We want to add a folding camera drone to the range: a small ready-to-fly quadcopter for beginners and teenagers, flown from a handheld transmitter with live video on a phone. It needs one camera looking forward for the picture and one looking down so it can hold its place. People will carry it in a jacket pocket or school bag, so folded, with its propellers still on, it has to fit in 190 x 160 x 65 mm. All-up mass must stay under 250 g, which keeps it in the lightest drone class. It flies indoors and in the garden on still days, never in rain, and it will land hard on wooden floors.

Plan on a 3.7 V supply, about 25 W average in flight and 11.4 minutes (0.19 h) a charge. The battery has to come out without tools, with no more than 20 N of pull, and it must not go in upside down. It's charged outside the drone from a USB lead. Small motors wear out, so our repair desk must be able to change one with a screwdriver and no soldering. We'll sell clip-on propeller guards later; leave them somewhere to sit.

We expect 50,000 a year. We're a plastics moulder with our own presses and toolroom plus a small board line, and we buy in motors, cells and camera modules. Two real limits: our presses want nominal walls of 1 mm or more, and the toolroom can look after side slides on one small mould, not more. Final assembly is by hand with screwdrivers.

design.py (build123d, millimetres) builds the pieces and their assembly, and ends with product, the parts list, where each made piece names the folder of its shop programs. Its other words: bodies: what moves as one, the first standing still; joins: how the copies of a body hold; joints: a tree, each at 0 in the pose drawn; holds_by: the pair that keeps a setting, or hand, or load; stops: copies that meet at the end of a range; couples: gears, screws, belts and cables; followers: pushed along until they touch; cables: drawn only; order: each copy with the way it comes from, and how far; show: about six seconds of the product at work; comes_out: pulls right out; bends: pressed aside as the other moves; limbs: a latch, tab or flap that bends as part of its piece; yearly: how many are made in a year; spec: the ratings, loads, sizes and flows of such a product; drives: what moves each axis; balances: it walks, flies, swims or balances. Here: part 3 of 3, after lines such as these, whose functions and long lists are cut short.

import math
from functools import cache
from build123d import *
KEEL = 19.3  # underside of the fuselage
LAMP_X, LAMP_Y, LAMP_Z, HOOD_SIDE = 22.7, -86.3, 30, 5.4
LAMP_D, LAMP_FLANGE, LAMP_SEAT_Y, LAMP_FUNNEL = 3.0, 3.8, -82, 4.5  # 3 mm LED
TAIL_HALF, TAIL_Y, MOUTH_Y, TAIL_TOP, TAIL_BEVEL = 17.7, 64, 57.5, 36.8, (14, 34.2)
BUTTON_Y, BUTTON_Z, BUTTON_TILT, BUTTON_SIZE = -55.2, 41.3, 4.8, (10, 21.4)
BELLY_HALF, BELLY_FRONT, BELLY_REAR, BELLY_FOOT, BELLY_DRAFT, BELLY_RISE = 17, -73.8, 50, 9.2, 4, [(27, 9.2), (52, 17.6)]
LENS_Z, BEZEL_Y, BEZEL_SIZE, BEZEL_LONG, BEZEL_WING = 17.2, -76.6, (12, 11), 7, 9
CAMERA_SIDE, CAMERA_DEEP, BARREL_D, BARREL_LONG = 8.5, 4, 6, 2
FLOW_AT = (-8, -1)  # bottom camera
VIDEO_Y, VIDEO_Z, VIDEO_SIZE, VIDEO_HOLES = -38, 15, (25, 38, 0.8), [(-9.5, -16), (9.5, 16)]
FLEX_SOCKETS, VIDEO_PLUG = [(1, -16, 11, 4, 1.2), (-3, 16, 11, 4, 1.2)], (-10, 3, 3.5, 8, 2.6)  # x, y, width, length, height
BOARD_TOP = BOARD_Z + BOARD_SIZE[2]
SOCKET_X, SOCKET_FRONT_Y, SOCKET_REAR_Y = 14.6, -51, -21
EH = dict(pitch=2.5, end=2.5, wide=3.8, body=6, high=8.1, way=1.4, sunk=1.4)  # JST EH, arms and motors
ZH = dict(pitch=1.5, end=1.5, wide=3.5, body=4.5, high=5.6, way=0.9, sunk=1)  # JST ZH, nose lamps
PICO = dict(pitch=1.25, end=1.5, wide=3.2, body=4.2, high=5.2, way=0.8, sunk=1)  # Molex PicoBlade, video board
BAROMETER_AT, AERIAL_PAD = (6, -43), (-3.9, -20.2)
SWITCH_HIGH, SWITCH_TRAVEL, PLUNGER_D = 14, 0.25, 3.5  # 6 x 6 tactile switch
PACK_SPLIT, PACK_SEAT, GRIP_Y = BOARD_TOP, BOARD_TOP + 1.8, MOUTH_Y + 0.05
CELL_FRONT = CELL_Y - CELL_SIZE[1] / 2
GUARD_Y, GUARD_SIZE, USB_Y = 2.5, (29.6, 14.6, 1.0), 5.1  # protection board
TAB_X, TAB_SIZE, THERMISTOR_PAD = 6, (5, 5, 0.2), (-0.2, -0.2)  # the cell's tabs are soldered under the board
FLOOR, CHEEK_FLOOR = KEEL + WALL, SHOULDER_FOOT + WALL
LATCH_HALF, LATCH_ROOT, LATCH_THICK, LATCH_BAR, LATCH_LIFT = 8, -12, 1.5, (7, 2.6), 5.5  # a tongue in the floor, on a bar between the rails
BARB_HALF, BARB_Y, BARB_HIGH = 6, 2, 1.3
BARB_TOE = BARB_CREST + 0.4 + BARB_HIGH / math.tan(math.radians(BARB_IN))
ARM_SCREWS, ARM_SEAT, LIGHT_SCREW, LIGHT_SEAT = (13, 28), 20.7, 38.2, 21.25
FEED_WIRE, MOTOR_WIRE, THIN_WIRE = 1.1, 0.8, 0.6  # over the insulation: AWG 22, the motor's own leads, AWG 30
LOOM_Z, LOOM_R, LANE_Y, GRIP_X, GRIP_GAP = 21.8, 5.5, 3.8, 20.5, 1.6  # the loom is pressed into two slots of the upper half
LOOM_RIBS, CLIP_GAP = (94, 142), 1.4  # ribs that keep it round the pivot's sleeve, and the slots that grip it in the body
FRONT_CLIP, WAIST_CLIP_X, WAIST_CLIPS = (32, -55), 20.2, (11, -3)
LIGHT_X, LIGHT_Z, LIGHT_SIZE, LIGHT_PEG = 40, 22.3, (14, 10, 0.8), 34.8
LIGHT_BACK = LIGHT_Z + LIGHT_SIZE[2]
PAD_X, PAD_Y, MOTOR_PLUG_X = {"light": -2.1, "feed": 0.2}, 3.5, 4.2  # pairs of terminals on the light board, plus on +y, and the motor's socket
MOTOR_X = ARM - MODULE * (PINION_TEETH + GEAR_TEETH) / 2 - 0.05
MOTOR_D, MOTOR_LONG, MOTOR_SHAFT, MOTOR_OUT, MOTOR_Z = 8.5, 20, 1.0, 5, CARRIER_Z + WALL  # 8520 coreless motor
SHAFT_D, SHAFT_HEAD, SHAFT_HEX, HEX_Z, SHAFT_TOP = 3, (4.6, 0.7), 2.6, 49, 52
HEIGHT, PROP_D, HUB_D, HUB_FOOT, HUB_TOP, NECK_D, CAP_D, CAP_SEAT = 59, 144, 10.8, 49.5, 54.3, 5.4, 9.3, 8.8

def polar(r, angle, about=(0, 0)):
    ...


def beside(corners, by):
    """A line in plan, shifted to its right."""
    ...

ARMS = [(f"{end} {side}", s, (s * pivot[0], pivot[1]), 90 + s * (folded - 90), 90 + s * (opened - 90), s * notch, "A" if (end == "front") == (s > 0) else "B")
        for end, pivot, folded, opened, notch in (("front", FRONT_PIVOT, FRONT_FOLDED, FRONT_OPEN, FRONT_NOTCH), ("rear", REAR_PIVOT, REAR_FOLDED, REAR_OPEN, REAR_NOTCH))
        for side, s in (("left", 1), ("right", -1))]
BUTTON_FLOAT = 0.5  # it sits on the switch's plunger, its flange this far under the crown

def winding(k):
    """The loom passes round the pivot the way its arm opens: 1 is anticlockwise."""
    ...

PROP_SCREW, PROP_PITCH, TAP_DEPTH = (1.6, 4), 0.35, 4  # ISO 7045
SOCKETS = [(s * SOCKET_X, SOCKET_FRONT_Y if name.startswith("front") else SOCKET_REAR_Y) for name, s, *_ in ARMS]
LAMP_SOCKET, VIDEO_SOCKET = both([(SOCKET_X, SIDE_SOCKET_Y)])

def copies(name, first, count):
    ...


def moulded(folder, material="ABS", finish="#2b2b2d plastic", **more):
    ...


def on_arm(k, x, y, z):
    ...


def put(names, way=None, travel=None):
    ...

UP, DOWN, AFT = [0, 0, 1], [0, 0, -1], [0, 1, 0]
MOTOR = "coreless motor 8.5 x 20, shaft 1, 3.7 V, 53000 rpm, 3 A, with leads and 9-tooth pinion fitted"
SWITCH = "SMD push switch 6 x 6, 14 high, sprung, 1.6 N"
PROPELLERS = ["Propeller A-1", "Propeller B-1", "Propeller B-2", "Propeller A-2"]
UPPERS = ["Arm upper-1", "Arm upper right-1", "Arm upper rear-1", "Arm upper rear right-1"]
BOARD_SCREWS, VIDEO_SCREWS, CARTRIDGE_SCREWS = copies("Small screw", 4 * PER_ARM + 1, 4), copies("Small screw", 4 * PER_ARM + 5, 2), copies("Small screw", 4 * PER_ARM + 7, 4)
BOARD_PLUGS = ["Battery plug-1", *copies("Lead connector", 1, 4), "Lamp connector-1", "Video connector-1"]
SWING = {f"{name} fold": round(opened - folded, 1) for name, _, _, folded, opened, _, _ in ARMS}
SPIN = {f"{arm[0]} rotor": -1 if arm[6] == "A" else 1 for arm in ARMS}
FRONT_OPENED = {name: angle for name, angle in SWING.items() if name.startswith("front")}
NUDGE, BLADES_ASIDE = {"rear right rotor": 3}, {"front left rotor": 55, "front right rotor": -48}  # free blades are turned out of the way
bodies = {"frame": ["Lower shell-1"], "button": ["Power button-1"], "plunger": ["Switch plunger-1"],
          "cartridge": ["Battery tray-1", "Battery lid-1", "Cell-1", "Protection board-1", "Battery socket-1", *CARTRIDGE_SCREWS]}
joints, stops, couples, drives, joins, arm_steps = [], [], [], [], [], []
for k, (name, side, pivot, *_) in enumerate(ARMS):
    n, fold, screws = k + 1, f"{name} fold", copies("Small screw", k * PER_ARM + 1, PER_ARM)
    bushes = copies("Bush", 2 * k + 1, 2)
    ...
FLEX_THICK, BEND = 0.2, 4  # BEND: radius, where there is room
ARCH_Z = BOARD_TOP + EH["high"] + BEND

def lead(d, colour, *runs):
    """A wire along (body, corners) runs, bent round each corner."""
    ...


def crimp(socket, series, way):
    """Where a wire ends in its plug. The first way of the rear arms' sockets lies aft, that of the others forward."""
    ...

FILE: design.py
def arm_leads(k):
    """The motor's own leads plug into the light board. From there a loom of four runs to the flight board: two feeds for the motor, two thin
    wires for the light. It is gripped in the arm, winds round the pivot's sleeve, has its slack in the shoulder and is gripped again in the body."""
    name, s, *_, hand = ARMS[k]
    wind, socket, body, front = winding(k), SOCKETS[k], f"{name} arm", name.startswith("front")
    top, plug = MOTOR_Z + MOTOR_LONG, LIGHT_X + MOTOR_PLUG_X
    for pole, colour in zip((-1, 1), ("red", "blue") if hand == "A" else ("white", "black")):
        hood = [(MOTOR_X + x, 0.7 * pole, z) for x, z in ((2.6, top - 0.4), (0.4, top + 1), (-5.6, top + 1), (-7.5, top - 7))]
        yield lead(MOTOR_WIRE, colour, (body, [on_arm(k, *corner) for corner in (*hood, *((plug, pole * EH["pitch"] / 2, LIGHT_BACK + EH["high"] + z) for z in (2, -EH["sunk"])))]))
    turn = LOOM_RIBS[1] - LOOM_RIBS[0]
    round_sleeve = [polar(LOOM_R / math.cos(math.radians(turn / 2)), wind * (angle - turn / 2)) for angle in LOOM_RIBS]
    clips = [(FRONT_CLIP[0] + 5, FRONT_CLIP[1]), (FRONT_CLIP[0] - 3, FRONT_CLIP[1])] if front else [(24.6, 50.8), (24.6, 31), (WAIST_CLIP_X, 22), (WAIST_CLIP_X, WAIST_CLIPS[-1] - 3)]
    line = [*(on_arm(k, *spot, 0)[:2] for spot in (*round_sleeve, polar(10, wind * 198))), *((s * x, y) for x, y in clips)]
    for way, colour in enumerate(("red", "black", "yellow", "green")):
        pole, feed, end = 2 * (way % 2) - 1, way < 2, crimp(socket, EH, way)
        d, x, y = FEED_WIRE if feed else THIN_WIRE, LIGHT_X + PAD_X["feed" if feed else "light"], end[1]
        lane, arch = pole * LANE_Y + wind * (-0.28 if feed else 0.53), LIGHT_BACK + 3.4 * d
        z = LOOM_Z + FEED_WIRE / 2 * ((not feed) - pole)  # in the bundle the feeds lie one on the other, the thin wires beside them
        arm = [(x, pole * PAD_Y, LIGHT_BACK), (x, pole * PAD_Y, arch), (ARM_SCREWS[1] + 2 + arch - LOOM_Z, lane, arch), (ARM_SCREWS[1] + 2, lane, LOOM_Z), (ARM_SCREWS[0] - 1.2, lane, LOOM_Z)]
        bundle = [(*spot, z) for spot in beside(line, wind * (-0.2 if feed else 0.45))]
        riser = (s * (SOCKET_X + 7.2 + 1.4 * (not feed)), (y + FRONT_CLIP[1]) / 2) if front else (bundle[-1][0], y + 5)
        frame = [*bundle[3:], (*riser, z), (*riser, ARCH_Z - 0.5), (s * SOCKET_X, y, ARCH_Z - 0.5), end]
        yield lead(d, colour, (body, [*(on_arm(k, *corner) for corner in arm), *bundle[:3]]), ("frame", frame))


def body_leads():
    for way in range(4):
        end = crimp(LAMP_SOCKET, ZH, way)
        x, z, y, lane = LAMP_X * (1 if way < 2 else -1), LAMP_Z + 1.27 * (1 - 2 * (way % 2)), end[1], SOCKET_X - 3 - 0.7 * way
        yield lead(THIN_WIRE, ("red", "black")[way % 2], ("frame", [(x, LAMP_SEAT_Y + 5, z), (x, -73.5, z), (lane, -67 + 0.5 * way, z + 3), (lane, -56, ARCH_Z - 1), (lane, y - 4, ARCH_Z - 1), (SOCKET_X, y, ARCH_Z - 1), end]))
        end = crimp(VIDEO_SOCKET, PICO, way)
        x, plug_y, top, side = VIDEO_PLUG[0], VIDEO_Y + VIDEO_PLUG[1] + 2 * (way - 1.5), VIDEO_Z + VIDEO_SIZE[2] + VIDEO_PLUG[4], -SOCKET_X - 5.4
        yield lead(THIN_WIRE, ("red", "black", "yellow", "white")[way], ("frame", [(x, plug_y, top), (x, plug_y, LOOM_Z), (side, end[1], LOOM_Z), (side, end[1], ARCH_Z - 1), (*end[:2], ARCH_Z - 1), end]))
    cameras = [(0, BEZEL_Y + BARREL_LONG + CAMERA_DEEP, LENS_Z), (FLOW_AT[0], FLOW_AT[1] - CAMERA_SIDE / 2, BELLY_FOOT + BARREL_LONG + CAMERA_DEEP - 0.4)]
    for (back, y, z), (x, socket_y, _, long, high), s in zip(cameras, FLEX_SOCKETS, (1, -1)):
        mouth, level = VIDEO_Y + socket_y - s * long / 2, VIDEO_Z + VIDEO_SIZE[2] + high / 2
        yield lead(FLEX_THICK, "orange", ("frame", [(back, y, z), (back, y + 4 * s, z), (x, mouth - 4 * s, level), (x, mouth, level)]))
    yield lead(THIN_WIRE, "grey", ("frame", [(*AERIAL_PAD, BOARD_TOP), (*AERIAL_PAD, 41.5), (AERIAL_PAD[0], -3, 41.7)]))
    yield lead(THIN_WIRE, "grey", ("frame", [(9.5, -27, VIDEO_Z + VIDEO_SIZE[2]), (9.5, -27, 18.2), (9.5, -17, 18.2), (9.5, -8, BELLY_FOOT + 1.4), (9.5, 1, BELLY_FOOT + 1.4)]))
    x, y, z = THERMISTOR_PAD[0], GUARD_Y + THERMISTOR_PAD[1], PACK_SPLIT + THIN_WIRE / 2
    yield lead(THIN_WIRE, "white", ("cartridge", [(x, CELL_FRONT, z + 0.1), (x, CELL_FRONT - 2, z + 0.1), (x, y + 3, z + 1.8), (x, y, z)]))


product = {
    "name": "Folding dual-camera quadcopter",
    "yearly": 50000,
    "pieces": {
        "Lower shell": moulded("lower_shell"),
        "Upper shell": moulded("upper_shell"),
        "Nose fascia": moulded("fascia"),
        "Belly cover": moulded("belly_cover"),
        "Canopy": moulded("canopy", "PC", "clear"),
        "Power button": moulded("power_button", "PC", "#7d6e69 plastic"),
        "Camera bezel": moulded("camera_bezel"),
        "Foot pad": {"folder": "foot_pad", "material": "rubber", "finish": "black rubber"},
        "Barometer foam": {"folder": "barometer_foam", "material": "foam", "finish": "black foam"},
        "Detent": moulded("detent", "acetal (POM)", "black plastic", flexible=True),
        "Arm upper": moulded("arm_upper"),
        "Arm upper right": moulded("arm_upper_right"),
        "Arm upper rear": moulded("arm_upper_rear"),
        "Arm upper rear right": moulded("arm_upper_rear_right"),
        "Arm lower": moulded("arm_lower"),
        "Gear cover": moulded("gear_cover", "PC", "#96735f plastic"),
        "Motor carrier": moulded("motor_carrier", "PA6-GF30", "black plastic"),
        "Gear": moulded("gear", "acetal (POM)", "white plastic"),
        "Rotor shaft": {"folder": "rotor_shaft", "material": "cold-heading steel C10C", "finish": "nickel",
                        "threads": [{"male": False, "d": PROP_SCREW[0], "pitch": PROP_PITCH, "from": [0, 0, SHAFT_TOP], "to": [0, 0, SHAFT_TOP - TAP_DEPTH]}]},
        "Propeller A": moulded("propeller_a", "PP", "#39393c plastic"),
        "Propeller B": moulded("propeller_b", "PP", "#39393c plastic"),
        "Cap": moulded("cap", finish="chrome"),
        "Battery tray": moulded("battery_tray"),
        "Battery lid": moulded("battery_lid"),
        "Flight board": {"folder": "flight_board", "material": "FR4", "finish": "blue"},
        "Protection board": {"folder": "protection_board", "material": "FR4", "finish": "green"},
        "Light board": {"folder": "light_board", "material": "FR4", "finish": "white"},
        "Motor can": {"bought": MOTOR, "material": "steel, nickel plated", "finish": "nickel", "grams": 5.47},
        "Motor shaft": {"bought": MOTOR, "material": "stainless steel", "finish": "steel", "grams": 0.18},
        "Pinion": {"bought": MOTOR, "material": "brass", "finish": "brass", "grams": 0.13},
        "Bush": {"bought": "flanged polymer plain bearing GFM-0304-03, 3 x 4.5 x 3", "material": "pa6", "finish": "black plastic", "grams": 0.07},  # a fibre-filled bearing compound
        "Cell": {"bought": "lithium polymer pouch cell 903048, 3.7 V, 1300 mAh, 15 C, with solder tabs and thermistor", "material": "aluminium foil", "finish": "aluminium", "grams": 26},
        "Front camera": {"bought": "camera module 1280 x 720 with flex lead, 2.8 V", "material": "plastic", "finish": "black plastic", "grams": 0.6},
        "Bottom camera": {"bought": "optical flow camera module 640 x 480 with flex lead, 2.8 V", "material": "plastic", "finish": "black plastic", "grams": 0.6},
        "Video board": {"bought": "Wi-Fi video module for two cameras, 3.7 V 1 W", "material": "FR4", "finish": "green", "grams": 3},
        "Nose lamp": {"bought": "LED 3", "finish": "clear"},
        "Switch body": {"bought": SWITCH, "material": "pa6", "finish": "black plastic", "grams": 0.25},
        "Switch plunger": {"bought": SWITCH, "material": "pom", "finish": "grey plastic", "grams": 0.15},
        "Lead connector": {"bought": "JST EH socket and plug, 4 ways, keyed, 3 A", "material": "pa6", "finish": "white plastic", "grams": 0.3},  # the plug pulls out of the socket, drawn as one
        "Motor connector": {"bought": "JST EH socket and plug, 2 ways, keyed, 3 A", "material": "pa6", "finish": "white plastic", "grams": 0.17},  # likewise
        "Lamp connector": {"bought": "JST ZH socket and plug, 4 ways, keyed, 1 A", "material": "pa6", "finish": "white plastic", "grams": 0.15},  # likewise
        "Video connector": {"bought": "Molex PicoBlade socket and plug, 4 ways, keyed, 1 A", "material": "pa6", "finish": "white plastic", "grams": 0.11},  # likewise
        "Battery plug": {"bought": "blade battery plug, 2 poles, 15 A", "material": "pa6", "finish": "black plastic", "grams": 0.5},
        "Battery socket": {"bought": "blade battery socket, 2 poles, 15 A", "material": "pa6", "finish": "black plastic", "grams": 0.5},
        "Small screw": {"bought": "TAPPING 1.4x5"},
        "Large screw": {"bought": "TAPPING 1.7x6"},
        "Propeller screw": {"bought": "ISO7045 M1.6x4"},
    },
    "bodies": bodies,
    "joins": [*joins,
              *([pad, "Lower shell-1", "glue"] for pad in copies("Foot pad", 1, 4)),
              *([lamp, "Nose fascia-1", "glue"] for lamp in copies("Nose lamp", 1, 2)),
              ["Front camera-1", "Camera bezel-1", "glue"], ["Bottom camera-1", "Belly cover-1", "glue"], ["Barometer foam-1", "Upper shell-1", "glue"],
              *([part, "Flight board-1", "solder"] for part in ("Switch body-1", *BOARD_PLUGS)),
              *([part, "Protection board-1", "solder"] for part in ("Battery socket-1", "Cell-1")), ["Cell-1", "Battery tray-1", "glue"]],  # pads, foam and cell stick by tape

    "joints": [*joints,
               {"name": "power", "type": "slide", "on": "frame", "moves": "button", "at": [0, BUTTON_Y, BUTTON_Z], "axis": DOWN, "range": [0.05 - BUTTON_FLOAT, SWITCH_TRAVEL], "holds_by": "hand"},
               {"name": "switch", "type": "slide", "on": "frame", "moves": "plunger", "at": [0, BUTTON_Y, BOARD_TOP + SWITCH_HIGH], "axis": DOWN, "range": [0, SWITCH_TRAVEL]},
               {"name": "battery", "type": "slide", "on": "frame", "moves": "cartridge", "at": [0, MOUTH_Y, PACK_SPLIT], "axis": AFT, "range": [0, 72], "comes_out": True,
                "holds_by": ["Battery tray-1", "Lower shell-1"]}],
    "limbs": [{"name": "latch", "of": "Lower shell-1", "box": [[-LATCH_HALF - 0.4, LATCH_ROOT + 0.1, KEEL - 1], [LATCH_HALF + 0.4, BARB_TOE + 0.4, FLOOR + BARB_HIGH + 0.3]],
               "at": [0, LATCH_ROOT + 0.1, FLOOR - LATCH_THICK / 2], "axis": [-1, 0, 0], "range": [0, LATCH_LIFT]}],
    "followers": [{"joint": "switch", "between": ["Switch plunger-1", "Power button-1"], "toward": -1},
                  {"joint": "latch", "between": ["latch", "Battery tray-1"], "toward": -1}],
    "stops": stops,
    "couples": couples,
    "drives": drives,
    "bends": [[f"Detent-{n}", upper] for n, upper in enumerate(UPPERS, 1)],
    # Rails
    #   battery, 3.7 V, 5 to 7 A mean, 12.4 A peak: cell -> its two tabs -> protection board (15 A fuse, DW01A, two pairs of CSD16327Q3) -> blade socket -> flight board J1
    #     the DW01A trips at 24 to 30 A, and at 14 A with hot parts at their limits
    #   switched, 3.7 V, 0.4 A: battery -> AO3401A, turned on by the power button and held on by the controller
    #   charging, 5 V, 0.5 A, with the cartridge pulled out: the kit's USB lead, whose lamp is lit while current flows -> Micro-USB socket -> MCP73833 on the protection board -> fuse -> cell
    #   logic, 3.0 V, 40 mA: switched rail -> MCP1700 -> controller, inertial sensor, barometer, radio and current amplifiers, all on the flight board
    # Loads and inputs
    #   4 motors, 3 A peak each: battery rail, a CSD16327Q3 low-side switch each, ways 1 and 2 of J2 to J5, two AWG 22 wires through the fold to the light board, then their own plug and leads
    #     a 10 milliohm shunt under each switch is read by an INA180A2 (0.5 V an ampere), and the controller cuts a blocked motor at 5 A and holds the four together to 12 A
    #   4 arm lights, 17 mA each: switched rail, one AO3400A, ways 3 and 4 of J2 to J5, two 0.6 wires through the fold
    #   2 nose lamps, 17 mA each: switched rail through 47 ohms, the same AO3400A, J6 (ZH), two 0.6 wires each
    #   video board, 0.27 A, and its serial line: switched rail, J7 (PicoBlade), four 0.6 wires; it feeds each camera through a flex lead
    #   cell thermistor: a 0.6 wire to the MCP73833; each radio has a wire aerial
    #   stop: the transmitter's stop button, or the power button, takes the gate drive off all four motors; pulling the cartridge isolates them
    "cables": [*(wire for k in range(len(ARMS)) for wire in arm_leads(k)), *body_leads()],
    "balances": True,
    "order": [
        *arm_steps,
        {"group": "front camera", "steps": [put("Camera bezel-1"), put("Front camera-1", AFT, 10)]},
        {"group": "belly", "steps": [put("Belly cover-1"), put("Canopy-1", UP, 20), put("@front camera", UP, 15), put("Bottom camera-1", UP, 15), put("Video board-1", UP, 12), put(VIDEO_SCREWS, UP, 12)]},
        {"group": "flight board", "steps": [put("Flight board-1"), put(["Switch body-1", "Switch plunger-1"], UP, 8), put(BOARD_PLUGS, UP, 10)]},
        {"group": "nose", "steps": [put("Nose fascia-1"), put(copies("Nose lamp", 1, 2), AFT, 16)]},
        {"group": "top", "steps": [put("Upper shell-1"), put(copies("Detent", 1, 4), DOWN, 10), put("Barometer foam-1", DOWN, 10)]},
        {"group": "protection board", "steps": [put("Protection board-1"), put("Battery socket-1", UP, 6), put("Cell-1", DOWN, 12)]},
        {"group": "cartridge", "steps": [put("Battery tray-1"), put("@protection board", UP, 12), put("Battery lid-1", UP, 12), put(CARTRIDGE_SCREWS, UP, 14)]},
        put("Lower shell-1"), put("@belly", DOWN, 25), put(copies("Large screw", 9, 4), DOWN, 16), put(copies("Foot pad", 1, 4), DOWN, 5),
        put("@flight board", UP, 12), put(BOARD_SCREWS, UP, 14),
        *(put(f"@{arm[0]} arm", UP, 40) for arm in reversed(ARMS)),
        put("@nose", UP, 15), put("Power button-1", UP, 10), put("@top", UP, 35), put(copies("Large screw", 1, 4), UP, 12), put(copies("Large screw", 5, 4), DOWN, 28),
        put(PROPELLERS, UP, 12), put(copies("Propeller screw", 1, 4), UP, 10), put(copies("Cap", 1, 4), UP, 8),
        put("@cartridge", AFT, 75)],
    "show": [{"move": {**FRONT_OPENED, **NUDGE}, "seconds": 1.2}, {"move": BLADES_ASIDE, "seconds": 0.3},
             {"move": {name: angle for name, angle in SWING.items() if name not in FRONT_OPENED}, "seconds": 1.2},
             {"move": {"power": SWITCH_TRAVEL}, "seconds": 0.2}, {"move": {"power": 0}, "light": True, "seconds": 0.3},
             {"move": {name: 1800 * way for name, way in SPIN.items()}, "seconds": 3, "steady": True}],
    "spec": {"grams": 162, "size": [None, None, HEIGHT], "volts": 3.7, "watts": 25, "run_hours": 0.19},
}
